**Background**
Warehouses and assembly plants keep goods on standing racks and trolleys, which people now push by hand. They want a laser-navigation mobile robot that drives under a rack, lifts it off the floor, carries it through aisles shared with people, and sets it down. We expect to sell 200 a year.

**Goals**
- Carry 300 kg, with its centre up to 1.0 m above the floor and within 50 mm of the robot's middle.
- Fit under racks with 290 mm of clear height and 650 mm between the legs. Their two cross-beams lie 600 mm apart along the direction of travel.
- Raise a rack at least 15 mm off the floor, within 8 s.
- Travel at 1.0 m/s or more when laden, and turn on the spot within a circle of 1.1 m.
- Work 5 h between charges.
- Let staff push a dead robot aside, and change its battery without power.

**Constraints**
- Floors have dips and humps of 6 mm under a single wheel, and sills of 4 mm that are crossed rolling.
- Supply 48 V, rated power 1,100 W, dry indoor use, IP20.
- The site's charging station gives 20 A through two contacts, 82 and 108 mm above the floor. The robot backs up to it.
- Empty mass up to 170 kg, for the service hoist.
- ISO 3691-4 for driverless trucks: the robot must stop for people in its path, including someone lying on the floor. ISO 13854 and ISO 13857 apply to finger traps.
- Works cost up to 9,000 euros.
- We assemble, wire and test in house. Regional suppliers offer castings, plastic moulding, extrusions, machining, sheet metal, welding, gears, springs, printing, forging and coating.

The designer's answer:

**1. What the rack leaves us**

The robot may be just under 290 high and 650 wide. I take 260 and 572 over the bumpers. The plate must rise 30 to touch the rack and 15 more to free it, so the stroke is 50.

Load cases:
- Lift: 300 kg plus about 40 kg of plate and rods, or 3.3 kN.
- Stop: 450 kg at 1.5 m/s² is 675 N at the floor.
- Tipping: the same stop, with the load's centre 1.0 m high and 50 forward.

**2. Lifting level from a flat start**

A scissor with 400 mm arms, folded to 100 between its pivots, needs 3.3 kN / tan 14.5° = 13 kN of thrust. Three upright screws carry only the load itself. Three servos would need synchronising and three drivers, which would cost more. One 200 W servo therefore turns all three screws through a central gear of 120 teeth and pinions of 25, module 2. That puts the screws 145 from the middle.

The screws are 20 x 5 ball screws. They need 3,340 N x 5 mm / (2π x 0.9) = 3.0 N m together. Through a 20:1 worm gearbox at about 65 %, that is 0.23 N m of the motor's 0.64. At 2,400 rpm the plate rises 10 mm/s. Ball screws run back, so a brake holds the load.

**3. A plate that may bend**

The beams 600 apart ask for a long plate: 780 x 550. In a stop the front beam presses with about 2.2 kN, 193 ahead of the nearest rods. That is about 430 N m, or 47 MPa averaged across a 10 mm plate. A 20 mm plate would be stiffer, but adds 34 kg and takes the robot to 184 kg, over the limit.

So the plate stays thin and its guides give way. Six 20 mm rods run in bronze bushes that float on O-rings. Each nut floats on a rubber pad under its yoke and takes little but thrust.

**4. Grip that grows with the load**

Sprung drive wheels between four fixed casters would need 675 / 0.6 = 1,125 N of constant spring load. Empty, the robot weighs 1,470 N, so its casters would keep only 345 N.

Instead, each drive wheel shares a rocker with a front caster. The pivot is 175 ahead of the axle and 135 behind the caster's swivel axis, so part of every load reaches the wheel. Laden, I estimate 780 N on each: 2 x 780 x 0.6 = 936 N of grip.

A warped floor can take the weight off one pivot. A spring in each rocker then keeps its wheel down: 30.6 N/mm x 16 mm = 490 N, or 252 N at the wheel. The rocker swings 2.5° each way, which is 7.6 at the axle.

The springs also lift the body behind the pivots, by 88 N m. In the worst stop the load tips with 300 x 1.5 x 0.934 = 420 N m, and the body with about 17. Against that stand 368 N m from the load's weight and about 223 from the body's, less the 88. The rear casters stay down.

**5. Driving and steering with two wheels**

Opposed wheels at mid-length turn the robot on the spot, with no steering gear. Each has a 400 W servo and a 15:1 planetary gearbox. On a 120 mm wheel, 200 rpm gives 1.26 m/s.

Rated torque is 18 N m, or 300 N per wheel. Starting at 0.5 m/s² takes 225 N plus about 90 N of rolling drag, for both wheels together. The stop takes 338 N per wheel, within the 600 N peak.

Two 6005 bearings in the rocker carry the wheel's axle, so the gearbox shaft passes torque only.

**6. Seeing out from under a rack**

Two 270° safety scanners stand at opposite corners and look through the gap between deck and plate, from 199 to 220 high. They navigate and guard. Someone lying down is lower than that, so two ultrasonic sensors look ahead at a height of 100. They see 0.9 m; stopping takes 0.53 m plus 0.19 m of response.

Backward the robot only docks, at 0.3 m/s, behind a contact bumper.

The lowered plate stays 26 above hood and scanners, where ISO 13854 asks 25. A skirt closes the lift, 2.5 from the hood, and still overlaps it by 10 at full height.

Open wheel arches would leave 6 to 12 beside the tread at rest, and about 4 at the end of the swing, where a finger is caught. A guard cemented on each side cover therefore closes the arch, 5 off the wheel's face. It reaches down to 25 above the floor, level with the frame, and stays 3 inside the bumper.

**7. A frame without tooling**

A cast tub would need patterns and large machining fixtures for 200 pieces a year. I weld the frame from laser-cut S235, mostly 6 mm, with tabs and slots that locate most of its plates.

The covers and wheel guards are cut from ABS sheet, because a mould for a 678 mm side cover would have only 400 parts a year to pay for it. The rockers are milled 6061-T6: their bores need one set-up, and the volume is small.

**8. Power, leads and a dead robot**

A 48 V, 20 Ah lithium iron phosphate pack holds 960 Wh. It slides out forward through a hatch with the plate down. Two brass contacts at the rear meet the station, and are dead until docking is confirmed.

Most leads from the front pass the lift in two lidded ducts; those of the front bumper and ultrasonic sensors run low, along the keel. A sheet guard keeps the rear bay's wiring off the skirt and gears. The wheel motors' leads flex with the swing, and no lead goes to the plate.

A jack screw over each rocker lifts its drive wheel 10 off the floor, so the robot rolls on its casters.

**Making**
- Frame: laser-cut, welded, then threads cut and pivots reamed in line, coated last.
- Deck, lids, hood, skirt: DC01, laser-cut and bent.
- Axles, cups, sleeves, bushes: turned. Gears: hobbed and blackened.
- Wheels: 6061-T6 hubs with a TPU tread moulded on and turned true.
- Bought: gearmotors, ball screws, bearings, casters, battery, drivers, scanners, safety relay.

**Assembly and service**
1. Weld and coat the frame; fit the rear casters.
2. Build each rocker with its motor, caster and slack spring. Lift it in from below, fit its pivot from outside, then preload the spring.
3. Fit wheels, floor electrics, rear panel and bumpers.
4. Build the lift on the bench, level its yokes, and lower it in.
5. Fit scanners, tray, guard, ducts and harness.
6. Close deck and hood; screw on skirt and plate.
7. Fit side covers, battery and front cover; test every stop input.

For service, a rocker drops out from below while the lift stays in place.

**Check against the brief**
- 300 kg at 1.0 m high and 50 off: tipping met, with 437 N m against 503; tilt test to follow. The plate's peak stress at its rod screws, above the 47 MPa average, has to be worked out.
- Rack opening: met, 260 high and 572 wide. Beams 600 apart: met, on a 780 plate.
- Rack 15 off the floor: met, 20 less about 2 of bending and 0.5 in the nut pads. Within 8 s: 5 s at full speed; the creep at the ends is to be tested.
- Speed: met, 1.26 m/s. Turning circle: met as drawn, 0.95 m; the longer rear bumper must keep it within 1.1 m.
- 5 h: not shown, and to be tested; it allows an average of 192 W, of which the electronics take up to 82. Steady laden travel asks 90 N x 1.26 m/s = 113 W at the wheels before losses, more than is left. The buyer must tell us the share of laden travel, and the pack must grow if that is too high.
- Dips and humps of 6: met, 7.6 at the axle. Sills of 4: to be tested.
- 48 V: met. 1,100 W: met as rated output, with 1,000 W at the motors' shafts and 82 W of electronics, but missed as input, at 28 A or 1,344 W. Lift and wheels must be locked against running together, which leaves 22 A or 1,056 W; the model has no such lock yet. IP20: to be tested.
- Charging contacts: met in height, at 82 and 108. Whether they still reach the station behind a longer rear bumper, without pressing it, is to be checked. Antennas and key fob stand up to 11 further out, so the station must leave room for them above 125. The 20 A suit the 25 A fuse and contactor; the pack's maker must confirm that it takes them.
- Mass: 150 kg estimated, against 170; to be weighed once the longer bumper and the closed guards are on.
- Finger gaps: not shown at the skirt, where 2.5 grows to 3.6 at the corners as the bushes let the plate turn, and 4 is allowed, nor under the plate, where 26 has 1 to spare, nor beside the wheels, where the guards leave a slot of 6 along the wall, 10 from the tread, which is just the limit. Flatness and build tolerances have to be added up, and hood, scanners or guards moved to suit. Under the guards: not met, since a finger still reaches the turning tread through the 25 above the floor. What can close that gap on floors with humps of 6 has to be worked out. ISO 3691-4: not met at the rear, as told below; the rest is to be tested.
- Dead robot and battery change: provided for; pushing effort to be tested.
- Cost: not costed; it has to be worked out against the 9,000 euros before release. The single lift servo, the untooled frame and the cut covers serve it.

Trade-offs, of which I accept only the last as it stands:
- On a warped floor one caster hangs clear and one drive wheel is lighter. It may slip in a hard stop, and the other must take over. That stop has to be tested laden. If the robot overruns the 0.9 m it sees, top speed must come down towards 1.0 m/s; if it swerves, the braking must be eased as well, as far as those 0.9 m allow.
- Nothing looks below the scan plane to the rear or the sides; there the bumpers are the guard. At the sides they are only 9 deep, so a turning speed that lets them give way over the whole stop has to be worked out. At the rear, the contacts, antennas and key fob stand 10 to 21 further out than the bumper, and can touch first. The rear bumper must meet a standing or lying person before they do, and give way over the whole stop; its size and the docking speed have to be worked out, with the room that the station leaves. The model that follows has none of these changes and nothing under the wheel guards yet, and must not be released before the bumper, the turning speed, the finger gaps and the stop on a warped floor are settled.
- About 64 kg on the empty plate's front edge makes the body nod onto its buffers.

design.py (build123d, millimetres) builds the pieces and their assembly, and ends with product, the parts list, where each made piece names the folder of its shop programs. Its other words: bodies: what moves as one, the first standing still; joins: how the copies of a body hold; joints: a tree, each at 0 in the pose drawn; stops: copies that meet at the end of a range; couples: gears, screws, belts and cables; rolls: how it runs on the floor; springs: their two ends; cables: drawn only; order: each copy with the way it comes from, and how far; show: about six seconds of the product at work; along: threaded on before the wire is fixed; carries: the load of its use; yearly: how many are made in a year; spec: the ratings, loads, sizes and flows of such a product; drives: what moves each axis; tools: tool points with their payload. Part 1 of 4:

FILE: design.py
"""Laser-guided lifting robot for 300 kg: two drive wheels, each on a sprung rocker with a front caster, two rear casters, and a plate on three geared ball screws."""

from functools import cache
from math import acos, cos, degrees, pi, radians, sin, tan

from build123d import *


# Load plate
PLATE_L, PLATE_W, PLATE_T, PLATE_R = 780, 550, 10, 60
HEIGHT = 260
STROKE = 50
JACK_R, JACK_ANGLES, ROD_OFFSET = 145, (60, 180, 300), 40
PLATE_Z = HEIGHT - PLATE_T

# Body
BODY_X, BODY_Y, BODY_R, WALL_T = 388, 274, 58, 3
DECK_TOP, DECK_T = 197, 2
WALL_TOP = DECK_TOP - DECK_T
INNER_X, INNER_Y, INNER_R = BODY_X - WALL_T, BODY_Y - WALL_T, BODY_R - WALL_T
CORNER = (BODY_X - BODY_R, BODY_Y - BODY_R)
DECK_SCREWS = [(CORNER[0], 260), (374, CORNER[1]), (374, 0), (374, -CORNER[1]), (CORNER[0], -260)]
RIM_W, RIM_T = 20, 4
HOOD_X, HOOD_Y, HOOD_TOP, HOOD_SCREW_Z = 176, 264, 224, 206  # the lowered plate stays 26 over hood and scanners; ISO 13854 asks 25 for a finger
DECK_X, HOOD_FOOT, FLUSH_SCREW_Y = 190, 480, 261
LIP_H = HOOD_TOP - DECK_TOP
LID_X, LID_LIP_Y, LID_LIP_H = DECK_X + 0.5, 245, 12
FLUSH_SCREWS = [(x, j * FLUSH_SCREW_Y) for x in (DECK_X - 7, DECK_X + 8) for j in (1, -1)]  # two for the deck, two for the lid
SKIRT_X, SKIRT_Y, SKIRT_T, SKIRT_LAP, CORNER_GAP = 171.5, 257.5, 1.5, 10, 0.4  # 2.5 from hood and lips; ISO 13857 allows 4
SKIRT_H = PLATE_Z + STROKE - HOOD_TOP + SKIRT_LAP
SCANNER_AT, SCANNER_HOLE_D = (322, 208), 66
SCANNER_ANGLE = 28  # so turned, the fan of 270 degrees runs from one corner of the hood round to the next

# Covers, lights and bumpers
COVER_X, COVER_Y, COVER_R, COVER_T, COVER_EDGE_R = 404, 280, 60, 6, 5
COVER_Z, LEDGE_TOP, LEDGE_T, CROWN_Z = 50, 156, 12, 191
SEAM_X, SEAM_GAP = 340, 1
ARCH_R, ARCH_Z, ARCH_FLARE, ARCH_FILLET = 66, 66, 20, 35
WHEEL_GUARD, WHEEL_GUARD_T = [(70, 25), (70, COVER_Z), (110, COVER_Z), (110, 85), (55, 150)], 3  # half its outline; low down it leaves a slot of 6 along the wall, 10 from the tread, as ISO 13857 asks
SIDE_INSERTS = [(210, 75), (210, 162), (300, 152)]
KEYHOLE_D, KEYHOLE_W, KEYHOLE_SLIDE, STUD_NECK, STUD_THREAD = 10, 5.5, 7, 3.3, 3.5  # a side cover hangs on studs and slides back; the front cover then locks it
SEAM_STRIP = (90, 4, 1.5)  # foam on each end of the front cover, which keeps a side cover home and lets it grow
LEDGE_INSERTS = (-180, -140, 140, 180)
INSERT_D, INSERT_L, INSERT_DEPTH, COVER_HOLE_D = 6, 4, 4.8, 5  # the wall bears on each insert's face, and its holes let the ABS grow
COVER_PADS = [(y, 62) for y in (-190, -90, 90, 190)]
COVER_POSTS = [(y, z) for y in (-190, 190) for z in (62, 125)]  # the front cover comes off from outside
LIGHT_Z, LIGHT_H, LIGHT_LEG, LIGHT_PROUD = 169, 10, 21, 2.5
LIGHT_SLOT_LEG, LIGHT_DEPTH, LIGHT_PLAY = 15, 6, 1
RAIL_T, RAIL_H, BUMPER_START = 3, 24, 78
RAIL_SCREWS_X, RAIL_SCREW_Z = (105, 215, 320), 41
LEAD_HOLE_Z, LEAD_HOLE_D, LEAD_GROMMET_BORE = 39, 7, 4.2
BUMPER_Z, BUMPER_H, BUMPER_DEPTH = 38, 17, 9

# Front end: a second stop button, and two ultrasonic sensors for what lies under the scanners' plane
# Each looks 0.9 m ahead, 17 degrees to each side and 5 up and down, and so sees a person who lies on the floor (ISO 3691-4: 200 high) and not the floor itself.
FRONT_STOP_Y = 150
SONAR_Y, SONAR_Z, SONAR_SIZE, SONAR_HOLES, SONAR_WINDOW, SONAR_LEAD_Y = 155, 100, (27, 21, 15), 36, (30, 24, 4), 20
SONARS_AT = [(j * SONAR_Y, SONAR_Z) for j in (1, -1)]
FRONT_LEAD_HOLES = [(y, LEAD_HOLE_Z) for y in (0, SONAR_LEAD_Y, -SONAR_LEAD_Y)]

# Rear panel and charging contacts
PANEL_Z, BUTTON_Y, SOCKET_Y, ANTENNA_Y = 176, 55, 88, 115
STOP_D, BUTTON_D, ANTENNA_D = 22, 19, 6.35  # 22 mm and 19 mm panel switches, SMA thread 1/4-36
PANEL_HOLES = [(0, STOP_D + 0.3), *[(i * y, d + 0.3) for i in (1, -1) for y, d in ((BUTTON_Y, BUTTON_D), (SOCKET_Y, BUTTON_D), (ANTENNA_Y, ANTENNA_D))]]
RECESS_W, RECESS_TOP, DOCK_R = 150, 125, 5
DOCK_W, DOCK_H, DOCK_T, DOCK_Z = 148, 72, 12, 87
DOCK_SCREW_Y, DOCK_SCREW_Z = 65, 27
CONTACT_W, CONTACT_H, CONTACT_L, CONTACT_CHAMFER, CONTACT_LEVELS = 40, 14, 20, 2, (82, 108)
CONTACT_SCREW_Y, CONTACT_THREAD, CONTACT_WINDOW = 13, 10, (56, 54, 6)
TERMINAL_L, TERMINAL_HOLE_D, CABLE_LUG_T, WAVE_T = 20, 10, 1, 0.5

# Welded frame
FLOOR_Z, FRAME_T = 25, 6
FLOOR_TOP = FLOOR_Z + FRAME_T
FLOOR_X, FLOOR_R = COVER_X - COVER_T, COVER_R - COVER_T
BULKHEAD_X, RIB_Y, SHELF_X, KEEL_H = 186, 108, 148, 44
WINDOW_Y, WINDOW_Z, WINDOW_W, WINDOW_H = 57, 66, 84, 44
TAB_L, TAB_H, TAB_PLAY = 30, 5, 0.5
BULKHEAD_TABS, RIB_TABS, KEEL_TABS, RUNNER_TABS, MEMBER_TABS = (-160, -60, 60, 160), (225, 350), (-110, 110), (-60, 60), (-150, -70)
SHELF_TAB_Y, LIFT_LEDGE_TABS, BRIDGE_TABS = 240, (-60, 60), (20, 150)  # tabs on the webs' upper edges, which locate what lies on them
MOTOR_SLOT_X, MOTOR_SLOT_Y, WHEEL_SLOT_X, WHEEL_SLOT_Y = 36, 11, 66, 236
MEMBER_KNEE_X, MEMBER_WINDOW_X = -130, -110

# Casters
CASTER_X, FRONT_CASTER_X, CASTER_Y, CASTER_H, CASTER_WELL_D = 290, 310, 192, 100, 146
CASTERS_AT = [(x, j * CASTER_Y) for j in (-1, 1) for x in (-CASTER_X, FRONT_CASTER_X)]
CASTER_HOLES, CASTER_PLATE_T, CASTER_WHEEL_D, CASTER_TRAIL = (60, 84), 5, 75, 25
CASTER_PAD, CASTER_PAD_T, PAD_SCREW_X = (84, 102, 9), 8, 20
SHELF_TOP = CASTER_H + FRAME_T

# Drive wheels
WHEEL_D, HUB_D, WHEEL_W, WHEEL_FACE_Y, TYRE_EDGE_R = 120, 102, 33, 275, 3
WHEEL_PCD, WHEEL_TURN = 26, -10
TYRE_KEYS, TYRE_KEY_W, TYRE_KEY_D = (-9, -27), 3, 99  # grooves that key the tyre
DOWEL_D, DOWEL_L, DOWEL_PROUD, DOWEL_PLAY, DOWEL_R, DOWEL_ANGLE = 6, 14, 5, 0.05, 14, 120  # takes the peak of 36 N m alone, at 90 MPa in shear and 100 on the hub
AXLE_Z = WHEEL_D / 2

# Drive carrier and axle, measured outward from the gearbox's face
DRIVE_Y, DRIVE_RATIO = 204, 15
FLANGE, FLANGE_PCD, PILOT_D, PILOT_H = 60, 70, 50, 3  # servo flange 60
SHAFT_D, KEY_W, KEY_L, KEY_OUT, KEYWAY_DEPTH = 14, 5, 16, 2, 2.3  # key DIN 6885, 5 x 5
AXLE_KEY_L = 25  # 64 MPa on its flank at the rated torque
BEARING_D, BEARING_OD, BEARING_W, BEARING_LIP_D = 25, 47, 12, 41  # bearing 6005
SEAT_FIT, PRESS_FIT, END_PLAY = 0.01, 0.04, 0.2
SPACER_L, SPACER_D, LOCK_NUT_H, LOCK_PITCH = 8, 31, 7, 1.5  # lock nut KM5
RELIEF_D, RELIEF_W, RELIEF_BACK = 22.6, 3, 2.5
CARRIER_HUB, CARRIER_T, BOSS_D, BOSS_H, CARRIER_R, GEARBOX_SCREW_Z = 32, 35, 58, 10, 9, 26
BEARING_LEVELS = (PILOT_H + SPACER_L, PILOT_H + 2 * SPACER_L + BEARING_W)
JOURNAL_TOP = BEARING_LEVELS[1] + BEARING_W
AXLE_START, AXLE_FLANGE_Z, AXLE_END, AXLE_FLANGE_D = 3.5, 47, 61, 40
WHEEL_FACE = WHEEL_FACE_Y - DRIVE_Y
DISH_D, HUB_RECESS, WHEEL_SCREW_SINK, WHEEL_THREAD = 88, 3, 5.5, 9
DRIVE_KEY_Z, SCREW_KEY_Z, MOTOR_KEY_Z = 19, 128, 135
GEARBOX_L, STATOR_L, BRAKE_L, ENCODER_L, LIFT_STATOR_L = 66, 76, 26, 20, 58

# Suspension: each carrier is a sprung rocker, with the drive wheel at one end and a front caster at the other
# The body stands on the pivots and the rear casters, so the drive wheels' grip rises with the load. Where a warped floor takes the weight off one side, that rocker's
# spring keeps its drive wheel pressed down, and the front caster lifts instead. A sill of 3 is taken from rest; one of 5 is taken rolling, from 0.1 m/s.
# Load limits: 300 kg with its centre up to 1.0 m over the floor and within 50 of the plate's middle, or up to 1.3 m in the middle. In a stop at 1.5 m/s2 the rear
# casters lift only at 1.14 m and 1.47 m, and at rest with the load 220 ahead of the middle. Backward the ramps are 1.0 m/s2.
PIVOT_X, PIVOT_Z, SWING = 175, 66, 2.5  # the swing follows a floor that lies 10 higher or lower under the wheel; the foot of a 5 % ramp asks 7
HEEL_X, KNEE_X, NOSE_X, CARRIER_TOP = 180, 260, 345, 122
CARRIER_WINDOWS = [((208, 30), 30)]
PIVOT_D, PIVOT_BORE, PIVOT_PLAY, PIVOT_FIT, PULLER_THREAD = 20, 8.5, 0.03, 0.03, (10, 12)  # the bush's bore closes to H8 in its seat, and the journal is f7
PIVOT_SPIGOT_D, PIVOT_SPIGOT_L, PIVOT_HEAD_D, PIVOT_HEAD_L = 14, 5, 25, 20
PIVOT_PAD_D, PIVOT_PAD_T, PIVOT_ACCESS_D = 30, 10, 28  # reamer, sleeve and bolt reach the pivot through the wall, behind the side cover
PIVOT_BUSH_D, PIVOT_BUSH_L, PIVOT_FLANGE_D, PIVOT_FLANGE_T = 26, 16, 32, 3  # flanged bush ISO 2795, 20 x 26 x 16
ROCKER_Y, PIVOT_L = DRIVE_Y + CARRIER_T / 2, CARRIER_T + 2 * (PIVOT_FLANGE_T + END_PLAY)
MEMBER_Y, CHEEK_Y = ROCKER_Y - PIVOT_L / 2 - FRAME_T, 250  # their inboard faces; the fork is 8 wider than the rocker, and may be 2 off either way
CHEEK_W, CHEEK_T, ROCKER_SLOT_W = 70, 10, 44
BRIDGE_X, BRIDGE_Y, BRIDGE_Z = -60, 188, 134
BRIDGE_TOP = BRIDGE_Z + FRAME_T
STOP_PAD_D, STOP_PAD_H = 25, 6
STOP_REACH = (BRIDGE_Z - STOP_PAD_H - PIVOT_Z - (CARRIER_TOP - PIVOT_Z) / cos(radians(SWING))) / tan(radians(SWING)) - STOP_PAD_D / 2
JACK_SCREW_AT, JACK_SCREW_L, JACK_SCREW_TOP, JACK_HOLE_D = (245, ROCKER_Y), 60, 188, 12  # screwed down 9, it lifts the drive wheel 10 off the floor
SPRING_AT, SPRING_D, SPRING_WIRE, SPRING_COILS, SPRING_FREE, SPRING_L = (85, ROCKER_Y), 26, 4, 8, 70, 54
SPRING_SEAT_T, SPRING_SEAT_H, SPRING_SPIGOT_D, SPRING_LEAD_IN, SPRING_SEAT_RECESS = 3, 11, 17, 1, (10.5, 4)
SPRING_Z = BRIDGE_Z - SPRING_SEAT_T - SPRING_L
PRELOAD_SCREW_D, PRELOAD_SCREW_L = 10, 50  # flush with the rocker's underside, it gives the preload
NOTCH_W, NOTCH_Z = 40, BRIDGE_Z - 2 * SPRING_SEAT_T - SPRING_FREE  # with the screw backed off, the spring stands free in the rocker's notch

# Lift
BASE_X, BASE_Y, BASE_T = 180, 185, 12
BASE_TOP = SHELF_TOP + BASE_T
BASE_SCREWS = [(164, 126), (164, 168)]
COLUMN_AT, COLUMN_D, SPIGOT_D, SPIGOT_L, SPIGOT_SEAT = (130, 165), 24, 14, 4, 4.5
GUIDE_PLATE_Z, GUIDE_PLATE_T, GUIDE_PLATE_X, TONGUE_X, TONGUE_Y, NUT_HOLE_D = 226, 10, 150, 168, 66, 38
MODULE, WHEEL_TEETH, PINION_TEETH, BACKLASH = 2, 120, 25, 0.12
GEAR_Z, GEAR_W, PINION_W, GEAR_HOLE_D, GEAR_HOLE_R, GEAR_CLAMP_R = 123, 15, 17, 56, 72, 96
PINION_Z = GEAR_Z + GEAR_W - PINION_W  # flush with the wheel's top, so the nut's screw heads stay clear while the lower buffers give
RETAINER_D, RETAINER_PCD, RETAINER_T = 74, 62, 2
PIN_HEAD_D, PIN_HEAD_H, PIN_THREAD_L = 32, 3, 9
COLUMN_THREAD, ROD_THREAD = (8, 18), (8, 18)
SCREW_D, LEAD, SCREW_JOURNAL, SCREW_FOOT, SCREW_TOP = 20, 5, 15, 82, 237  # ball screw 2005
THRUST_OD, THRUST_W, THRUST_LIP_D, PINION_HUB_D = 35, 11, 29, 24  # bearing 7202
CUP_D, CUP_SPIGOT_D, CUP_SPIGOT_H, CUP_FLANGE_D, CUP_FLANGE_T, CUP_PCD, CUP_LIP = 46, 44, 5, 68, 8, 57, 3
THRUST_TOP = SHELF_TOP + CUP_SPIGOT_H
NUT_D, NUT_L, NUT_FLANGE_D, NUT_FLANGE_T, NUT_FLATS, NUT_PCD, NUT_Z = 36, 42, 58, 10, 44, 47, 143  # ball nut DIN 69051 B, 20 x 5
YOKE_L, YOKE_W, YOKE_T, ROD_SEAT, ROD_SEAT_D = 110, 48, 12, 3, 20.1
NUT_PAD_T, NUT_SEAT_D, SHOULDER_D, NUT_PAD_HOLE_D, NUT_THREAD = 4, 38, 5, 7, 8  # the nut floats by 0.8 under its yoke, so that it takes thrust only
YOKE_Z = NUT_Z + NUT_FLANGE_T + NUT_PAD_T
ROD_D, ROD_PLAY, BUFFER_D, BUFFER_H = 20, 0.1, 30, 3
# Each guide bush floats on an O-ring: it shifts by 0.6 and tilts by half a degree, and so follows its rod. A plate that is bent 0.4 degrees by its load puts about 200 N on a bush.
BUSH_D, BUSH_FLANGE_D, BUSH_SEAT_D, BUSH_END_PLAY, BUSH_LEAD_IN = 30, 36, 31.2, 0.3, 1
O_RING_BORE, O_RING_CORD, RING_GROOVE_D, RING_GROOVE_W = 26, 3, 26.2, 4  # squeezed by 17 %
GREASE_GROOVE_D, GREASE_GROOVE_W, GREASE_GROOVE_Z = 21, 3, 15
CLIP_GROOVE_D, CLIP_GROOVE_W, CLIP_T = 28.6, 1.6, 1.5  # circlip DIN 471, 30
ROD_Z, ROD_TOP = YOKE_Z + YOKE_T - ROD_SEAT, PLATE_Z - SKIRT_T
BUSH_Z = YOKE_Z + YOKE_T + BUFFER_H + STROKE
LIFT_DRIVE_ANGLE, LIFT_RATIO = 120, 20
WORM_H, WORM_OFFSET, WORM_FLANGE, WORM_PILOT_D, WORM_PCD = 63, 30, 55, 55, 65  # worm gearbox size 030
MOTOR_HUB_D, MOTOR_HUB_L = 30, 16
SWITCH_D, SWITCH_SLOT, SWITCH_Y, SWITCH_GAP, SWITCH_BACK, SWITCH_LEAD = 8, (12.4, 8.4), 72, 1.5, 30, 5
SWITCH_LEVELS = (YOKE_Z + SWITCH_LEAD, YOKE_Z + YOKE_T + STROKE - SWITCH_LEAD)  # a yoke's edge passes each just before the stop
BRACKET_W, BRACKET_FOOT, BRACKET_T, BRACKET_TOP, BRACKET_SCREWS = 28, 48, 3, GUIDE_PLATE_Z - 1.5, (20, 38)
GEAR_TOP, GUIDE_TOP = GEAR_Z + GEAR_W, GUIDE_PLATE_Z + GUIDE_PLATE_T
RING_Z, CLIP_GROOVE_Z = GUIDE_PLATE_Z + GUIDE_PLATE_T / 2, GUIDE_PLATE_Z - BUSH_END_PLAY - CLIP_GROOVE_W

# Harness: ducts take it past the lift on both sides, and a guard parts the rear bay from skirt and gears
DUCT_Y, DUCT_W, DUCT_H, DUCT_T, DUCT_X, DUCT_SCREWS_X = 224, 40, 16, 1.5, (-188, 190), (-30, 130)
DUCT_LID_T, DUCT_LIP_H, DUCT_BEAD, DUCT_LID_START = 1.2, 5, (0.5, 2), -179
GUARD_X, GUARD_Y, GUARD_Z, GUARD_FOOT_X, GUARD_FOOT_Y = -183, 249, (112, 189), -202, (114, 158)
GUARD_SCREWS = [(-197, j * y) for j in (1, -1) for y in (124, 150)]
CLIP_DROP, CLIP_BORE, CLIP_BASE, CLIP_SCREW_X = 25, 19, (30, 20, 3), 10
LOWER_ROW_Z, UPPER_ROW_Z = 140, 174
GUARD_CLIPS = [(20, LOWER_ROW_Z), (-110, LOWER_ROW_Z), (137, UPPER_ROW_Z), (20, UPPER_ROW_Z), (-110, UPPER_ROW_Z)]
LOOM_AT, LOOM_ANGLE, LOOM_CLIPS, LOOM_HOLE_D, LOOM_GROMMET_BORE = (-130, -144), 38, (40, 125), 18, 14  # where the lift's leads rise, and how they go on under the guide plate
TIE_SPAN, TIE_RISE, TIE_SLOT, BRIDGE_TIES, KEEL_TIES = 20, 8, (9, 4.5), [(245, 153), (320, 236)], (-90, 42, 125)
TIE_PITCH, KEEL_TIE_Z = TIE_SPAN + TIE_SLOT[1], FLOOR_TOP + KEEL_H + 4 - TIE_SPAN / 2

# Electrics
BATTERY_L, BATTERY_W, BATTERY_H, BATTERY_PLAY = 190, 210, 135, 3
BATTERY_X = BULKHEAD_X + FRAME_T + BATTERY_PLAY + BATTERY_L / 2
RUNNER_L, RUNNER_H, RUNNER_Y = 180, 21, 70  # the pack slides out forward, over the bumper
BATTERY_Z = FLOOR_TOP + RUNNER_H
HATCH_Z, HATCH = BATTERY_Z + BATTERY_H / 2, (2 * RIB_Y, BATTERY_H + 4, 2)
DOOR, DOOR_SCREWS, DOOR_PLAY = (260, 146, 5), (244, 114), 0.5
STRAP_X, STRAP_W, STRAP_FOOT, STRAP_SCREW_Y, THIN_T, PAD_FREE = 280, 40, 144, 134, 2, 4
STRAP_H = BATTERY_Z + BATTERY_H + BATTERY_PLAY + THIN_T - BRIDGE_TOP
BREAKER_AT, BREAKER_D, FUSE_AT, FUSE_HOLES = (-172, 176), 12.7, (262, -200), 66
TRAY_X, TRAY_Y, TRAY_T, POST_H, TRAY_POST_AT, TRAY_POST_HOLES = (-348, -203), (-4, 248), 3, 14, (-276, 178), (130, 104)
TRAY_TOP = SHELF_TOP + POST_H + TRAY_T
CONTROLLER_AT, CONTROLLER_HOLES = (-276, 172), (80, 140)
RADIO_AT, RADIO_HOLES = (-219, -205), (40, 72)
BOARD_AT, BOARD_SIZE, BOARD_HOLES, BOARD_T, STANDOFF_D, STANDOFF_L = (-276, 45), (112, 92), (102, 82), 1.6, 4.2, 10
BOARD_PLUGS = {"J1": (-48, -8), "J2": (-22, -39), "J3": (48, 24), "J4": (-48, 24), "J5": (48, -24), "J6": (48, -8), "J7": (-48, -24), "J8": (-48, 8), "J9": (48, 8), "J10": (22, -39)}
DRIVER_HOLES, WHEEL_DRIVER_AT, LIFT_DRIVER_X = (100, 50), (-92, 148), 105
CHOPPER_AT, SONAR_UNIT_AT, CONVERTER_AT, CONVERTER_HOLES = (100, -72), (100, 72), (-106, -236), (72, 44)
SOUNDER_AT, SOUNDER_HOLES, GRILLE_R, GRILLE_D = (-106, 236), 72, 14, 8
DEVICE_RAIL_X, DEVICE_RAIL_L, DEVICE_RAIL_HOLES = -285, 212, 199  # top-hat rail 35 x 7.5
DEVICES = {"Safety relay": (-83, 45), "Minus block": (-48, 20), "Plus block": (-26, 20), "Charge fuse": (-5, 18), "Socket contactor": (15, 18), "Charge contactor": (35, 18), "Precharge relay": (55, 18), "Drive contactor": (84, 36)}
DEVICE_L, DEVICE_SHOULDER, DEVICE_H, DEVICE_RAIL_H = 86, 51, 71, 7.5
RELAY_STEPS = ((99, 77), (75, 104), (52, 122))  # length and height of its terminal tiers and of its face, which stands 114.5 off the rail
DRIVER_PLUGS, DRIVER_PLUG_Z, DRIVER_PLUG_Y = (-40, -24, -8, 8, 24, 40), 21, 44
SCANNER_W, SCANNER_H, SCANNER_WINDOW, SCANNER_HOLES = 80, 76, (51, 72), (44, 44)  # the window starts 2 over the lid
SCANNER_Z = HOOD_TOP - SCANNER_H
STAND_T, STAND_EAR_R, STAND_EARS, STUD_TOP, STUD_LENGTHS, THIN_NUT_H = 3, 8, [(-50, -4), (50, 24), (0, 58)], 160, (25, 60), 3

PITCH = {3: 0.5, 4: 0.7, 5: 0.8, 6: 1, 8: 1.25, 10: 1.5}
CLEAR = {3: 3.4, 4: 4.5, 5: 5.5, 6: 6.6, 8: 9}
CLINCH_HOLE_D, WASHER_T = 5.4, 0.8  # clinch nut and washer M4
SUNK_HEAD, SUNK_D, LEAD_IN = 2.24, 9.5, 0.5  # an ISO 10642 head over its thread, the counterbore for M5, and the usual chamfer
UP, DOWN = (Align.CENTER, Align.CENTER, Align.MIN), (Align.CENTER, Align.CENTER, Align.MAX)
FLIP = Rot(180, 0, 0)


def polar(r, angle):
    return r * cos(radians(angle)), r * sin(radians(angle))


def grid(dx, dy, at=(0, 0)):
    return [(at[0] + i * dx / 2, at[1] + j * dy / 2) for i in (-1, 1) for j in (-1, 1)]


def ring_of(pcd, count, start=0, at=(0, 0)):
    return [(at[0] + x, at[1] + y) for x, y in (polar(pcd / 2, start + k * 360 / count) for k in range(count))]


def both_ways(points):
    return [(i * x, y) for i in (-1, 1) for x, y in points]


def four_ways(points):
    return [(x, j * y) for j in (-1, 1) for x, y in both_ways(points)]


JACKS = [polar(JACK_R, angle) for angle in JACK_ANGLES]
RODS = [p for angle, at in zip(JACK_ANGLES, JACKS) for p in ring_of(2 * ROD_OFFSET, 2, angle + 90, at)]
LIFT_DRIVE_AT = polar(JACK_R, LIFT_DRIVE_ANGLE)
CUP_SCREWS = [p for at in JACKS for p in ring_of(CUP_PCD, 4, 45, at)]
BRACKET_HOLES = [(-JACK_R, -SWITCH_Y - d) for d in BRACKET_SCREWS]
STAND_STUDS = [tuple(Vector(SCANNER_AT) + Vector(ear).rotate(Axis.Z, SCANNER_ANGLE + 90))[:2] for ear in STAND_EARS]
TRAY_POSTS = grid(*TRAY_POST_HOLES, TRAY_POST_AT)
WHEEL_DRIVER_SCREWS = [p for j in (1, -1) for p in grid(*DRIVER_HOLES, (WHEEL_DRIVER_AT[0], j * WHEEL_DRIVER_AT[1]))]
LIFT_DRIVER_SCREWS = grid(*DRIVER_HOLES[::-1], (LIFT_DRIVER_X, 0))
DEVICE_RAIL_SCREWS = ring_of(DEVICE_RAIL_HOLES, 2, 90, (DEVICE_RAIL_X, 0))
DOCK_SCREWS = grid(2 * DOCK_SCREW_Y, 2 * DOCK_SCREW_Z)
WHEEL_SCREWS, NUT_SCREWS, WORM_SCREWS = ring_of(WHEEL_PCD, 3, 60), ring_of(NUT_PCD, 4, 45) + ring_of(NUT_PCD, 2), ring_of(WORM_PCD, 4, 45, LIFT_DRIVE_AT)
UNIT_SCREWS, RADIO_SCREWS, FUSE_SCREWS = grid(*CONTROLLER_HOLES, CONTROLLER_AT), grid(*RADIO_HOLES, RADIO_AT), ring_of(FUSE_HOLES, 2, 0, FUSE_AT)
FLOOR_SCREWS = WHEEL_DRIVER_SCREWS + ring_of(SOUNDER_HOLES, 2, 0, SOUNDER_AT) + grid(*CONVERTER_HOLES, CONVERTER_AT) + grid(*DRIVER_HOLES[::-1], CHOPPER_AT) + grid(*DRIVER_HOLES[::-1], SONAR_UNIT_AT)
PAD_SCREWS = both_ways([(PAD_SCREW_X, ROCKER_Y - CASTER_Y)])
DOWEL_AT = polar(DOWEL_R, DOWEL_ANGLE)
SONAR_SCREWS = [p for at in SONARS_AT for p in ring_of(SONAR_HOLES, 2, 0, at)]
GUARD_CLIP_SCREWS = [(y + CLIP_SCREW_X, z) for y, z in GUARD_CLIPS]
LOOM_CLIP_SCREWS = [ring_of(2 * (s + CLIP_SCREW_X), 1, LOOM_ANGLE, LOOM_AT)[0] for s in LOOM_CLIPS]
FRONT_THREADS = {4: grid(*DOOR_SCREWS, (0, HATCH_Z)) + COVER_POSTS, 3: SONAR_SCREWS}
SHELF_THREADS = {6: grid(*CASTER_HOLES, (CASTER_X, CASTER_Y)) + BASE_SCREWS + STAND_STUDS, 5: [(-x, y) for x, y in TRAY_POSTS], 4: [(-x, -y) for x, y in RADIO_SCREWS + GUARD_SCREWS if y < 0]}
BRIDGE_THREADS = {10: [JACK_SCREW_AT], 6: STAND_STUDS, 5: [(STRAP_X, STRAP_SCREW_Y), SPRING_AT], 4: [(x, -y) for x, y in FUSE_SCREWS] + [(x, DUCT_Y) for x in DUCT_SCREWS_X]}
LIFT_LEDGE_SCREWS = [(x, j * y) for x, y in BASE_SCREWS for j in (1, -1)]


def holes(points, d, plane=Plane.XY, depth=None):
    with Locations(*[plane.location * Pos(*p) for p in points]):
        Hole(d / 2, depth)


def countersunk_holes(points, d, plane=Plane.XY, depth=20):
    with Locations(*[plane.location * Pos(*p) for p in points]):
        CounterSinkHole(CLEAR[d] / 2, SUNK_HEAD * d / 2, depth, 90)


def blind_threads(points, d, depth, plane=Plane.XY):
    """Tapped so deep, and drilled three pitches deeper."""
    core, drilled = d - PITCH[d], depth + 3 * PITCH[d]
    with Locations(*[plane.location * Pos(*p) for p in points]):
        Cylinder(d / 2, depth, align=DOWN, mode=Mode.SUBTRACT)
        Cylinder(core / 2, drilled, align=DOWN, mode=Mode.SUBTRACT)
        with Locations((0, 0, -drilled)):
            Cone(0, core / 2, 0.3 * core, align=DOWN, mode=Mode.SUBTRACT)


def round_step(d, z0, z1, mode=Mode.ADD, at=(0, 0)):
    with Locations((*at, z0)):
        Cylinder(d / 2, z1 - z0, align=UP, mode=mode)


def block(x0, x1, y0, y1, z0, z1, mode=Mode.ADD):
    with Locations((x0, y0, z0)):
        Box(x1 - x0, y1 - y0, z1 - z0, align=Align.MIN, mode=mode)


def rims(builder, *which):
    """The circular edges about the z axis with these (diameter, z)."""
    circles = builder.edges().filter_by(GeomType.CIRCLE)
    return [e for e in circles for d, z in which if abs(2 * e.radius - d) < 0.003 and (e.arc_center - Vector(0, 0, z)).length < 0.003]


def u_band(outer, inner, start):
    """What lies ahead of x = start between two rounded outlines (half length, half width, radius)."""
    with BuildSketch() as band:
        RectangleRounded(2 * outer[0], 2 * outer[1], outer[2])
        RectangleRounded(2 * inner[0], 2 * inner[1], inner[2], mode=Mode.SUBTRACT)
        with Locations((start, 0)):
            Rectangle(PLATE_L, PLATE_L, align=(Align.MIN, Align.CENTER), mode=Mode.INTERSECT)
    return band.sketch


def corner_band(inner, outer, leg):
    """A band round a corner's centre, with a straight leg at each end."""
    with BuildSketch() as band:
        with BuildLine():
            Polyline((outer, 0), (outer, -leg), (inner, -leg), (inner, 0))
            CenterArc((0, 0), inner, 0, 90)
            Polyline((0, inner), (-leg, inner), (-leg, outer), (0, outer))
            CenterArc((0, 0), outer, 0, 90)
        make_face()
    return band.sketch


def bent_strip(plane, t, *points):
    """The section of a sheet bent along these points of its middle, with an inner radius of one thickness."""
    with BuildSketch(plane) as section:
        with BuildLine():
            FilletPolyline(*points, radius=1.5 * t)
        trace(line_width=t)
    return section.sketch


# Skin


def make_top_plate():
    with BuildPart() as plate:
        with BuildSketch():
            RectangleRounded(PLATE_L, PLATE_W, PLATE_R)
        extrude(amount=PLATE_T)
        countersunk_holes(RODS, 8, Plane.XY.offset(PLATE_T))
    return plate.part


def keyhole():
    """A stud rests at the origin, and comes out at the wide end, toward +x."""
    with BuildSketch() as hole:
        with Locations((KEYHOLE_SLIDE / 2, 0)):
            SlotCenterToCenter(KEYHOLE_SLIDE, KEYHOLE_W)
        with Locations((KEYHOLE_SLIDE, 0)):
            Circle(KEYHOLE_D / 2)
    return hole.sketch


def make_wall(panel):
    """Half of the black body: one end and the sides as far as the axle."""
    end, side = Plane.YZ.offset(BODY_X), Plane.XZ.offset(BODY_Y)
    with BuildPart() as wall:
        extrude(Plane.XY.offset(FLOOR_TOP) * u_band((BODY_X, BODY_Y, BODY_R), (INNER_X, INNER_Y, INNER_R), 0), WALL_TOP - FLOOR_TOP)
        with BuildSketch(Plane.XZ):
            SlotCenterToCenter(2 * ARCH_Z, 2 * ARCH_R, rotation=90)
        extrude(amount=BODY_X, both=True, mode=Mode.SUBTRACT)
        slot = corner_band(INNER_R - 1, BODY_R + 1, LIGHT_SLOT_LEG)
        for j in (1, -1):
            extrude(Pos(CORNER[0], j * CORNER[1], LIGHT_Z) * Rot(0, 0, 45 * j - 45) * slot, (LIGHT_H + LIGHT_PLAY) / 2, both=True, mode=Mode.SUBTRACT)
        with BuildSketch(Plane.XZ):
            with Locations(*SIDE_INSERTS):
                add(keyhole(), rotation=180 if panel else 0)
        extrude(amount=BODY_X, both=True, mode=Mode.SUBTRACT)
        holes([(x, RAIL_SCREW_Z) for x in RAIL_SCREWS_X], 3, side)
        holes([(0, LEAD_HOLE_Z)] if panel else FRONT_LEAD_HOLES, LEAD_HOLE_D, end, 5)  # the leads of bumper and sensors
        if panel:
            holes([(y, LEDGE_TOP - LEDGE_T / 2) for y in LEDGE_INSERTS], COVER_HOLE_D, end, 5)
            for y, d in PANEL_HOLES:
                holes([(y, PANEL_Z)], d, end, 5)
            holes(grid(2 * DOCK_SCREW_Y, 2 * DOCK_SCREW_Z, (0, DOCK_Z)), CLEAR[4], end, 5)
            with BuildSketch(end):
                with Locations((0, sum(CONTACT_LEVELS) / 2)):
                    RectangleRounded(*CONTACT_WINDOW)
            extrude(amount=-WALL_T, mode=Mode.SUBTRACT)
        else:  # the battery's hatch, the main switch, the second stop button and the way to the pivots
            with BuildSketch(end):
                with Locations((0, HATCH_Z)):
                    RectangleRounded(*HATCH)
            extrude(amount=-WALL_T, mode=Mode.SUBTRACT)
            for d, points in FRONT_THREADS.items():
                holes(points, d, end, 5)
            holes([BREAKER_AT], BREAKER_D + 0.3, end, 5)
            holes([(FRONT_STOP_Y, PANEL_Z)], STOP_D + 0.3, end, 5)
            holes([(PIVOT_X, PIVOT_Z)], PIVOT_ACCESS_D, side)
    return wall.part


def make_front_wall():
    return make_wall(panel=False)


def make_rear_wall():
    return make_wall(panel=True)


def make_battery_door():
    with BuildPart() as door:
        with BuildSketch():
            RectangleRounded(*DOOR)
        extrude(amount=THIN_T)
        holes(grid(*DOOR_SCREWS), CLEAR[4])
    return door.part


def deck_outline():
    """The flat part of the deck round the lift."""
    with BuildSketch() as deck:
        Rectangle(2 * DECK_X, 2 * BODY_Y)
        Rectangle(2 * (HOOD_X - DECK_T), 2 * HOOD_Y, mode=Mode.SUBTRACT)
        with Locations(*four_ways([(HOOD_X - 1.5 * DECK_T, HOOD_Y)])):
            Rectangle(DECK_T, DECK_T, mode=Mode.SUBTRACT)
    return deck.sketch


def make_deck():
    lip_y = HOOD_Y - 1.5 * DECK_T
    with BuildPart() as deck:
        extrude(deck_outline(), DECK_T)
        for j in (1, -1):  # lips that carry the hood
            lip = bent_strip(Plane.YZ, DECK_T, (j * (HOOD_Y + 2), DECK_T / 2), (j * lip_y, DECK_T / 2), (j * lip_y, DECK_T + LIP_H))
            extrude(lip, HOOD_X - 2 * DECK_T, both=True)
        holes([(0, HOOD_SCREW_Z - WALL_TOP)], 4, Plane.XZ)
        countersunk_holes(both_ways(FLUSH_SCREWS[:2]), 3, Plane.XY.offset(DECK_T))
    return deck.part


def lid_outline(front):
    with BuildSketch() as lid:
        RectangleRounded(2 * BODY_X, 2 * BODY_Y, BODY_R)
        with Locations((LID_X, 0)):
            Rectangle(PLATE_L, PLATE_L, align=(Align.MIN, Align.CENTER), mode=Mode.INTERSECT)
            Rectangle(6 * DECK_T, 2 * (LID_LIP_Y + DECK_T), mode=Mode.SUBTRACT)
        with Locations(SCANNER_AT):
            Circle(SCANNER_HOLE_D / 2, mode=Mode.SUBTRACT)
        with Locations(*DECK_SCREWS):
            Circle(CLEAR[4] / 2, mode=Mode.SUBTRACT)
        if front:  # for a key to reach the jack screws
            with Locations(*[(JACK_SCREW_AT[0], j * JACK_SCREW_AT[1]) for j in (1, -1)]):
                Circle(JACK_HOLE_D / 2, mode=Mode.SUBTRACT)
    return lid.sketch


def make_lid(front):
    """An end of the deck. It comes off under the raised plate."""
    t = DECK_T
    with BuildPart() as lid:
        extrude(lid_outline(front), t)
        extrude(bent_strip(Plane.XZ, t, (LID_X + 4 * t, t / 2), (LID_X + t / 2, t / 2), (LID_X + t / 2, t - LID_LIP_H)), LID_LIP_Y, both=True)
        countersunk_holes(FLUSH_SCREWS[2:], 3, Plane.XY.offset(t))
    return lid.part


def make_deck_lid():
    return make_lid(front=False)


def make_front_lid():
    return make_lid(front=True)


def make_hole_plug():
    with BuildPart() as plug:
        round_step(JACK_HOLE_D + 3, 0, 1)
        round_step(JACK_HOLE_D, -DECK_T, 0)
        with Locations((0, 0, -DECK_T)):
            Cone(JACK_HOLE_D / 2 - 0.5, JACK_HOLE_D / 2 + 0.4, 2, align=DOWN)
        round_step(JACK_HOLE_D - 2, -DECK_T - 2, 0, Mode.SUBTRACT)
    return plug.part


def make_hood():
    """One end and one side of the open box round the lift."""
    t = DECK_T
    x, y = HOOD_X - t / 2, HOOD_Y - t / 2
    with BuildPart() as hood:
        extrude(bent_strip(Plane.XY.offset(DECK_TOP + t), t, (x, -HOOD_Y), (x, y), (t - HOOD_X, y)), HOOD_TOP - DECK_TOP - t, (0, 0, 1))
        block(HOOD_X - t, HOOD_X, -HOOD_FOOT / 2, HOOD_FOOT / 2, DECK_TOP, DECK_TOP + t)
        holes([(0, HOOD_SCREW_Z)], CLEAR[4], Plane.XZ)
    return hood.part


def make_skirt():
    """Hangs from the plate and stays inside the hood over the whole stroke, with no opening; its top is at z = 0."""
    t = SKIRT_T
    x, y = SKIRT_X - t / 2, SKIRT_Y - t / 2
    with BuildPart() as skirt:
        extrude(bent_strip(Plane.YZ, t, (-y, -SKIRT_H), (-y, -t / 2), (y, -t / 2), (y, -SKIRT_H)), SKIRT_X - 3 * t, both=True)
        extrude(bent_strip(Plane.XZ, t, (-x, -SKIRT_H), (-x, -t / 2), (x, -t / 2), (x, -SKIRT_H)), SKIRT_Y - 3 * t, both=True)
        for j in (1, -1):  # wings that close the corners
            block(-SKIRT_X, SKIRT_X, j * y - t / 2, j * y + t / 2, -SKIRT_H, -3 * t)
            block(j * x - t / 2, j * x + t / 2, t + CORNER_GAP - SKIRT_Y, SKIRT_Y - t - CORNER_GAP, -SKIRT_H, -3 * t)
        holes(RODS, CLEAR[8])
    return skirt.part


def make_side_cover():
    """Lies flat: x along the robot, y its height, the outer face up."""
    end = SEAM_X - SEAM_GAP
    x, z = polar(ARCH_R, ARCH_FLARE)
    foot = x + (ARCH_Z + z - COVER_Z) * tan(radians(ARCH_FLARE))
    with BuildPart() as cover:
        with BuildSketch() as outline:
            with BuildLine():
                ThreePointArc((-end, LEDGE_TOP), (0, CROWN_Z), (end, LEDGE_TOP))
                ThreePointArc((-x, ARCH_Z + z), (0, ARCH_Z + ARCH_R), (x, ARCH_Z + z))
                for i in (1, -1):
                    Polyline((i * end, LEDGE_TOP), (i * end, COVER_Z), (i * foot, COVER_Z), (i * x, ARCH_Z + z))
            make_face()
            fillet([v for v in outline.vertices() if abs(abs(v.X) - foot) < 0.01], ARCH_FILLET)
        extrude(amount=COVER_T)
        fillet(cover.faces().sort_by(Axis.Z)[-1].edges().sort_by(SortBy.LENGTH)[-1], COVER_EDGE_R)
        holes(both_ways(SIDE_INSERTS), INSERT_D, depth=INSERT_DEPTH)
    return cover.part


def make_wheel_guard():
    """Cemented on a side cover, over its arch; its lower part passes between the bumpers' ends, also when the cover slides."""
    with BuildPart() as guard:
        with BuildSketch() as outline:
            Polygon(*WHEEL_GUARD, *[(-x, z) for x, z in WHEEL_GUARD[::-1]], align=None)
            fillet(outline.vertices(), COVER_EDGE_R)
        extrude(amount=WHEEL_GUARD_T)
    return guard.part


def make_end_cover(recess):
    with BuildPart() as cover:
        extrude(Plane.XY.offset(COVER_Z) * u_band((COVER_X, COVER_Y, COVER_R), (FLOOR_X, BODY_Y, FLOOR_R), SEAM_X), LEDGE_TOP - LEDGE_T - COVER_Z)
        if recess:
            with BuildSketch(Plane.YZ.offset(COVER_X)):
                with Locations((0, COVER_Z)):
                    RectangleRounded(RECESS_W, 2 * (RECESS_TOP - COVER_Z), DOCK_R)
            extrude(amount=-COVER_T, mode=Mode.SUBTRACT)
        else:
            holes(COVER_POSTS, COVER_HOLE_D, Plane.YZ.offset(COVER_X), COVER_T + 1)
            with BuildSketch(Plane.YZ.offset(COVER_X)):
                with Locations(*SONARS_AT):
                    RectangleRounded(*SONAR_WINDOW)
            extrude(amount=-COVER_T, mode=Mode.SUBTRACT)
    return cover.part


def make_front_cover():
    return make_end_cover(recess=False)


def make_rear_cover():
    return make_end_cover(recess=True)


def make_ledge(front):
    """The rounded shoulder of an end cover, which reaches in to the body."""
    with BuildPart() as ledge:  # a piece of its own, cemented on and painted over
        extrude(u_band((COVER_X, COVER_Y, COVER_R), (BODY_X, BODY_Y, BODY_R), SEAM_X), LEDGE_T)
        top = ledge.faces().sort_by(Axis.Z)[-1].edges()
        outer = [e for e in top if (e @ 0.5).X > COVER_X - 0.1 or abs((e @ 0.5).Y) > COVER_Y - 0.1 or e.geom_type == GeomType.CIRCLE and e.radius > BODY_R + 1]
        fillet(outer, COVER_EDGE_R)
        if front:  # clears the battery's door
            block(BODY_X, BODY_X + THIN_T + DOOR_PLAY, -DOOR[0] / 2 - 2 * DOOR_PLAY, DOOR[0] / 2 + 2 * DOOR_PLAY, 0, LEDGE_T, Mode.SUBTRACT)
        else:
            with Locations(*[Location((BODY_X, y, LEDGE_T / 2), (0, -90, 0)) for y in LEDGE_INSERTS]):
                Cylinder(INSERT_D / 2, 2 * INSERT_L, align=DOWN, mode=Mode.SUBTRACT)
    return ledge.part


def make_cover_ledge():
    return make_ledge(front=False)


def make_front_ledge():
    return make_ledge(front=True)


def make_light_lens():
    with BuildPart() as lens:
        extrude(corner_band(BODY_R, BODY_R + LIGHT_PROUD, LIGHT_LEG), LIGHT_H)
        extrude(corner_band(BODY_R - LIGHT_DEPTH, BODY_R, LIGHT_SLOT_LEG - LIGHT_PLAY), LIGHT_H)
    return lens.part


def make_light_strip():
    with BuildPart() as strip:
        extrude(Plane.XY.offset(1) * corner_band(BODY_R - LIGHT_DEPTH - 3, BODY_R - LIGHT_DEPTH, LIGHT_SLOT_LEG - 2), LIGHT_H - 2)
    return strip.part

def make_bumper_rail():
    with BuildPart() as rail:
        extrude(Plane.XY.offset(FLOOR_Z) * u_band((FLOOR_X + RAIL_T, BODY_Y + RAIL_T, FLOOR_R + RAIL_T), (FLOOR_X, BODY_Y, FLOOR_R), BUMPER_START), RAIL_H)
        for j in (1, -1):
            countersunk_holes([(j * x, RAIL_SCREW_Z) for x in RAIL_SCREWS_X], 3, Plane((0, -j * (BODY_Y + RAIL_T), 0), (j, 0, 0), (0, -j, 0)))
        holes([(0, LEAD_HOLE_Z)], LEAD_HOLE_D, Plane.YZ)
    return rail.part


def make_bumper():
    # A hollow rubber safety edge, drawn solid
    x, y = FLOOR_X + RAIL_T, BODY_Y + RAIL_T
    with BuildPart() as bumper:
        with BuildLine(Plane.XY.offset(BUMPER_Z)) as path:
            FilletPolyline((BUMPER_START, y), (x, y), (x, -y), (BUMPER_START, -y), radius=FLOOR_R + RAIL_T)
        with BuildSketch(Plane((BUMPER_START, y, BUMPER_Z), (0, 1, 0), (1, 0, 0))) as section:
            Rectangle(BUMPER_DEPTH, BUMPER_H, align=(Align.MIN, Align.CENTER))
            fillet(section.vertices().group_by(Axis.X)[-1], 7)
        sweep(path=path.line)
    return bumper.part


def make_contact_plate():
    with BuildPart() as plate:
        with BuildSketch():
            RectangleRounded(DOCK_W, DOCK_H, DOCK_R)
        extrude(amount=DOCK_T)
        countersunk_holes(DOCK_SCREWS, 4, Plane.XY.offset(DOCK_T))
        holes(both_ways([(CONTACT_SCREW_Y, z - DOCK_Z) for z in CONTACT_LEVELS]), CLEAR[5])
        holes([(0, z - DOCK_Z) for z in CONTACT_LEVELS], TERMINAL_HOLE_D)  # the terminal posts pass clear, so that no current's joint is clamped through the laminate
    return plate.part


def make_charging_contact():
    with BuildPart() as contact:
        Box(CONTACT_W, CONTACT_H, CONTACT_L, align=UP)
        chamfer(contact.edges().group_by(Axis.Z)[-1], CONTACT_CHAMFER)
        blind_threads([(0, 0), *both_ways([(CONTACT_SCREW_Y, 0)])], 5, CONTACT_THREAD, Plane(FLIP))
    return contact.part


def make_cable_lug():
    """Its barrel points to +x."""
    with BuildPart() as lug:
        round_step(10, 0, CABLE_LUG_T)
        block(0, 10, -2.5, 2.5, 0, CABLE_LUG_T)
        with Locations(Location((9, 0, 3), (0, 90, 0))):
            Cylinder(3, 9, align=UP)
        Hole(2.65)
    return lug.part


# Bought panel parts: z = 0 is the wall's outer face, y is up


def make_panel_body(d, bezel_d, bezel_h, depth, cap_d=0):
    with BuildPart() as body:
        round_step(d, -depth, 0)
        round_step(bezel_d, 0, bezel_h)
        chamfer(rims(body, (bezel_d, bezel_h), (d, -depth)), 0.8)
        if cap_d:
            round_step(cap_d, 1, bezel_h, Mode.SUBTRACT)
    return body.part


def make_panel_nut(d, across_flats, height):
    with BuildPart() as nut:
        with BuildSketch():
            RegularPolygon(across_flats / 2, 6, major_radius=False)
            Circle(d / 2, mode=Mode.SUBTRACT)
        extrude(amount=height)
    return nut.part


def make_stop_button():
    return make_panel_body(STOP_D, 35, 4, 36, cap_d=18)


def make_button():
    return make_panel_body(BUTTON_D, 26, 5, 30, cap_d=22)


def make_key_switch():
    return make_panel_body(BUTTON_D, 25, 8, 30)


def make_stop_knob():
    with BuildPart() as knob:
        round_step(18, 1, 13)
        round_step(28, 13, 24)
        fillet(rims(knob, (28, 24)), 5)
    return knob.part


def make_button_cap():
    with BuildPart() as cap:
        round_step(22, 1, 10)
        fillet(rims(cap, (22, 10)), 3)
    return cap.part


def make_key():
    """The key in its lock, with its ring."""
    with BuildPart() as key:
        block(-1, 1, -4, 4, 8, 16)
        with BuildSketch(Plane.YZ):
            with Locations((0, 25)):
                RectangleRounded(21, 20, 7)
        extrude(amount=1, both=True)
        with Locations((0, -11, 30)):
            Torus(11, 0.9)
    return key.part


def make_key_fob():
    with BuildPart() as fob:
        with BuildSketch(Plane.YZ):
            with Locations((-34.5, 30)):
                RectangleRounded(32, 26, 11)
        extrude(amount=3.5, both=True)
        fillet(fob.edges().filter_by(Axis.X, reverse=True), 2)
        with Locations((0, -11, 30)):
            Torus(11, 1.1, mode=Mode.SUBTRACT)
    return fob.part


def make_charge_socket():
    with BuildPart() as socket:
        add(make_panel_body(BUTTON_D, 25, 2, 22))
        round_step(BUTTON_D, 2, 11)
        round_step(15, 3, 11, Mode.SUBTRACT)
    return socket.part


def make_socket_insert():
    """The insulator, in whose holes the sleeves for plus, minus, pilot and the plug's bridge lie 3 deep."""
    with BuildPart() as insert:
        round_step(12.5, 3, 10)
        for at in ring_of(7.5, 5, 90):
            round_step(2.7, 7, 10, Mode.SUBTRACT, at)
    return insert.part


def make_breaker():
    """The main switch, with its toggle outside the front wall."""
    with BuildPart() as breaker:
        block(-25.5, 25.5, -9.5, 9.5, -WALL_T - 44, -WALL_T)
        round_step(BREAKER_D, -WALL_T, 6)
        with Locations(Location((0, 0, 3), (0, 15, 0))):
            Cone(2, 3, 13, align=UP)
    return breaker.part


def make_dust_cap():
    """The socket's cap, which hangs by its strap."""
    with BuildPart() as cap:
        round_step(18, 18, 34, at=(0, -18))
        fillet(cap.edges().filter_by(GeomType.CIRCLE), 3)
        round_step(25, 2, 4)
        round_step(BUTTON_D, 2, 4, Mode.SUBTRACT)
        with BuildSketch(Plane.YZ):
            Polygon((-12.4, 3), (-10.4, 3), (-15, 19), (-17, 19), align=None)
        extrude(amount=2, both=True)
    return cap.part


def make_antenna_socket():
    with BuildPart() as socket:
        round_step(ANTENNA_D, -WALL_T, 12)
        add(Pos(0, 0, -WALL_T - 3) * make_panel_nut(2, 9, 3))
        round_step(4, -WALL_T - 12, -WALL_T)
    return socket.part


def make_antenna():
    """A knuckle antenna, folded along +x."""
    with BuildPart() as antenna:
        round_step(10, 5, 35)
        with Locations((0, 0, 35)):
            Sphere(5.5)
        with Locations(Location((0, 0, 35), (0, 90, 0))):
            Cone(4.8, 3.6, 87, align=UP)
        fillet(antenna.edges().sort_by(Axis.X)[-1], 2.5)
        round_step(ANTENNA_D, 5, 13, Mode.SUBTRACT)
    return antenna.part


def make_sonar():
    """An ultrasonic transducer on its flange."""
    width, height, depth = SONAR_SIZE
    with BuildPart() as sonar:
        with BuildSketch():
            RectangleRounded(SONAR_HOLES + 8, height, 3)
        extrude(amount=3)
        with BuildSketch():
            RectangleRounded(width, height, 3)
        extrude(amount=depth)
        round_step(height - 5, depth - 0.5, depth, Mode.SUBTRACT)
        holes(ring_of(SONAR_HOLES, 2), CLEAR[3])
    return sonar.part


def scanner_outline():
    """Round toward -y, where it looks."""
    with BuildSketch() as outline:
        Circle(SCANNER_W / 2)
        Rectangle(SCANNER_W, SCANNER_W / 2, align=(Align.CENTER, Align.MIN))
        fillet(outline.vertices().group_by(Axis.Y)[-1], 8)
    return outline.sketch


def make_scanner():
    low, high = SCANNER_WINDOW
    with BuildPart() as scanner:
        extrude(scanner_outline(), low - 6)
        round_step(62, low - 6, low)
        with Locations((0, 0, low)):
            Cone(30, 27, high - low, align=UP)
        round_step(58, high, SCANNER_H)
        fillet(rims(scanner, (58, SCANNER_H)), 2)
        holes(grid(*SCANNER_HOLES), 3, depth=8)
        with Locations(*[Location((x, SCANNER_W / 2, 12), (-90, 0, 0)) for x in (-10, 10)]):  # M12 plugs for Ethernet, and for supply and safety outputs
            Cylinder(6.5, 10, align=UP)
    return scanner.part


# Drive wheel


def tyre_keys():
    with BuildPart() as keys:
        for z in TYRE_KEYS:
            round_step(HUB_D, z, z + TYRE_KEY_W)
        Hole(TYRE_KEY_D / 2)
    return keys.part


def make_wheel_hub():
    """The outer face is at z = 0."""
    seat = AXLE_END - WHEEL_FACE
    with BuildPart() as hub:
        round_step(HUB_D, -WHEEL_W, 0)
        round_step(DISH_D, -WHEEL_W, seat - HUB_RECESS, Mode.SUBTRACT)
        round_step(AXLE_FLANGE_D, -WHEEL_W, seat, Mode.SUBTRACT)
        chamfer(rims(hub, (DISH_D, -WHEEL_W), (AXLE_FLANGE_D, seat - HUB_RECESS)), LEAD_IN)
        add(tyre_keys(), mode=Mode.SUBTRACT)
        with Locations(*WHEEL_SCREWS):
            CounterBoreHole(CLEAR[5] / 2, SUNK_D / 2, WHEEL_SCREW_SINK)
        round_step(DOWEL_D + DOWEL_PLAY, seat, seat + DOWEL_PROUD + 1, Mode.SUBTRACT, DOWEL_AT)
    return hub.part


def make_tyre():
    with BuildPart() as tyre:
        round_step(WHEEL_D, -WHEEL_W, 0)
        fillet(tyre.edges().filter_by(GeomType.CIRCLE), TYRE_EDGE_R)
        Hole(HUB_D / 2)
        add(tyre_keys())
    return tyre.part


# Welded frame


def tab_slots(along_x=(), along_y=(), t=FRAME_T):
    """Inside a sketch: cuts the slots for tabs with these middles."""
    with Locations(*[Location(p) for p in along_x], *[Location(p, 90) for p in along_y]):
        Rectangle(TAB_L + TAB_PLAY, t + TAB_PLAY, mode=Mode.SUBTRACT)


def tapped_holes(threads):
    for d, points in threads.items():
        holes(points, d)


RIB_SLOTS, CHEEK_SLOT = [(x, RIB_Y + FRAME_T / 2) for x in RIB_TABS], (PIVOT_X, CHEEK_Y + CHEEK_T / 2)


def make_floor():
    with BuildPart() as floor:
        with BuildSketch():
            RectangleRounded(2 * FLOOR_X, 2 * BODY_Y, FLOOR_R)
            with Locations(*CASTERS_AT):
                Circle(CASTER_WELL_D / 2, mode=Mode.SUBTRACT)
            for j in (1, -1):  # each rocker drops out through these, with its motor and caster
                with Locations((0, j * BODY_Y)):
                    RectangleRounded(2 * MOTOR_SLOT_X, 2 * (BODY_Y - MOTOR_SLOT_Y), 8, mode=Mode.SUBTRACT)
                    RectangleRounded(2 * WHEEL_SLOT_X, 2 * (BODY_Y - WHEEL_SLOT_Y), 5, mode=Mode.SUBTRACT)
                with Locations((FRONT_CASTER_X / 2, j * (MEMBER_Y + FRAME_T + ROCKER_SLOT_W / 2))):
                    Rectangle(FRONT_CASTER_X, ROCKER_SLOT_W, mode=Mode.SUBTRACT)
                tab_slots([(x, j * (MEMBER_Y + FRAME_T / 2)) for x in MEMBER_TABS] + [(BATTERY_X + x, j * RUNNER_Y) for x in RUNNER_TABS])
                tab_slots([(CHEEK_SLOT[0], j * CHEEK_SLOT[1])], t=CHEEK_T)
            tab_slots(four_ways(RIB_SLOTS) + [(x, 0) for x in KEEL_TABS], both_ways([(BULKHEAD_X + FRAME_T / 2, y) for y in BULKHEAD_TABS]))
        extrude(amount=FRAME_T)
        holes(ring_of(2 * GRILLE_R, 6, 0, SOUNDER_AT) + [SOUNDER_AT], GRILLE_D)
        holes(FLOOR_SCREWS + DEVICE_RAIL_SCREWS, 4)
    return floor.part


def web_outline(start, end, top, tabs, top_tabs=(), windows=()):
    """An upright plate with tabs that stand in the slots of the floor and of what lies on it; it lies flat, with y its height over the floor."""
    with BuildSketch() as outline:
        with Locations((start, 0)):
            Rectangle(end - start, top - FLOOR_TOP, align=Align.MIN)
        with Locations(*[(x, 0) for x in tabs], *[(x, top - FLOOR_TOP) for x in top_tabs]):
            Rectangle(TAB_L, 2 * TAB_H)
        for x in windows:
            with Locations((x, WINDOW_Z - FLOOR_TOP)):
                RectangleRounded(WINDOW_W, WINDOW_H, 10, mode=Mode.SUBTRACT)
    return outline.sketch


def make_web(*sizes):
    with BuildPart() as web:
        extrude(web_outline(*sizes), FRAME_T / 2, both=True)
    return web.part


def make_bulkhead():
    return make_web(-INNER_Y, INNER_Y, CASTER_H, BULKHEAD_TABS, (-SHELF_TAB_Y, SHELF_TAB_Y), (-WINDOW_Y, WINDOW_Y))


def make_front_bulkhead():
    return make_web(-MEMBER_Y, MEMBER_Y, CASTER_H, BULKHEAD_TABS, LIFT_LEDGE_TABS, (WINDOW_Y,))


def make_rib():
    return make_web(BULKHEAD_X + FRAME_T, INNER_X, CASTER_H, RIB_TABS, RIB_TABS)


def make_front_rib():
    return make_web(BULKHEAD_X + FRAME_T, INNER_X, BRIDGE_Z, RIB_TABS, RIB_TABS)


def make_keel():
    with BuildPart() as keel:
        with BuildSketch():
            add(web_outline(-BULKHEAD_X, BULKHEAD_X, FLOOR_TOP + KEEL_H, KEEL_TABS))
            with Locations(*[(x, KEEL_TIE_Z - TIE_PITCH / 2 - FLOOR_TOP) for x in KEEL_TIES]):
                SlotOverall(*TIE_SLOT, mode=Mode.SUBTRACT)
        extrude(amount=FRAME_T / 2, both=True)
    return keel.part


def make_battery_runner():
    with BuildPart() as runner:
        add(make_web(-RUNNER_L / 2, RUNNER_L / 2, BATTERY_Z, RUNNER_TABS))
        chamfer(runner.edges().filter_by(Axis.Z).group_by(Axis.Y)[-1], 3)
    return runner.part


def make_side_member():
    """Joins the bulkheads over a motor, and is the inner cheek of a rocker's pivot."""
    low, high = CASTER_H - FLOOR_TOP, BRIDGE_Z - FLOOR_TOP
    with BuildPart() as member:
        with BuildSketch():
            add(web_outline(-BULKHEAD_X, BULKHEAD_X + FRAME_T, BRIDGE_Z, MEMBER_TABS, BRIDGE_TABS, (MEMBER_WINDOW_X,)))
            Polygon((-BULKHEAD_X, low), (MEMBER_KNEE_X, low), (BRIDGE_X, high), (-BULKHEAD_X, high), align=None, mode=Mode.SUBTRACT)
            RectangleRounded(2 * MOTOR_SLOT_X, 2 * low, 4, mode=Mode.SUBTRACT)
        extrude(amount=FRAME_T / 2, both=True)
        holes([(PIVOT_X, PIVOT_Z - FLOOR_TOP)], PIVOT_SPIGOT_D)
    return member.part
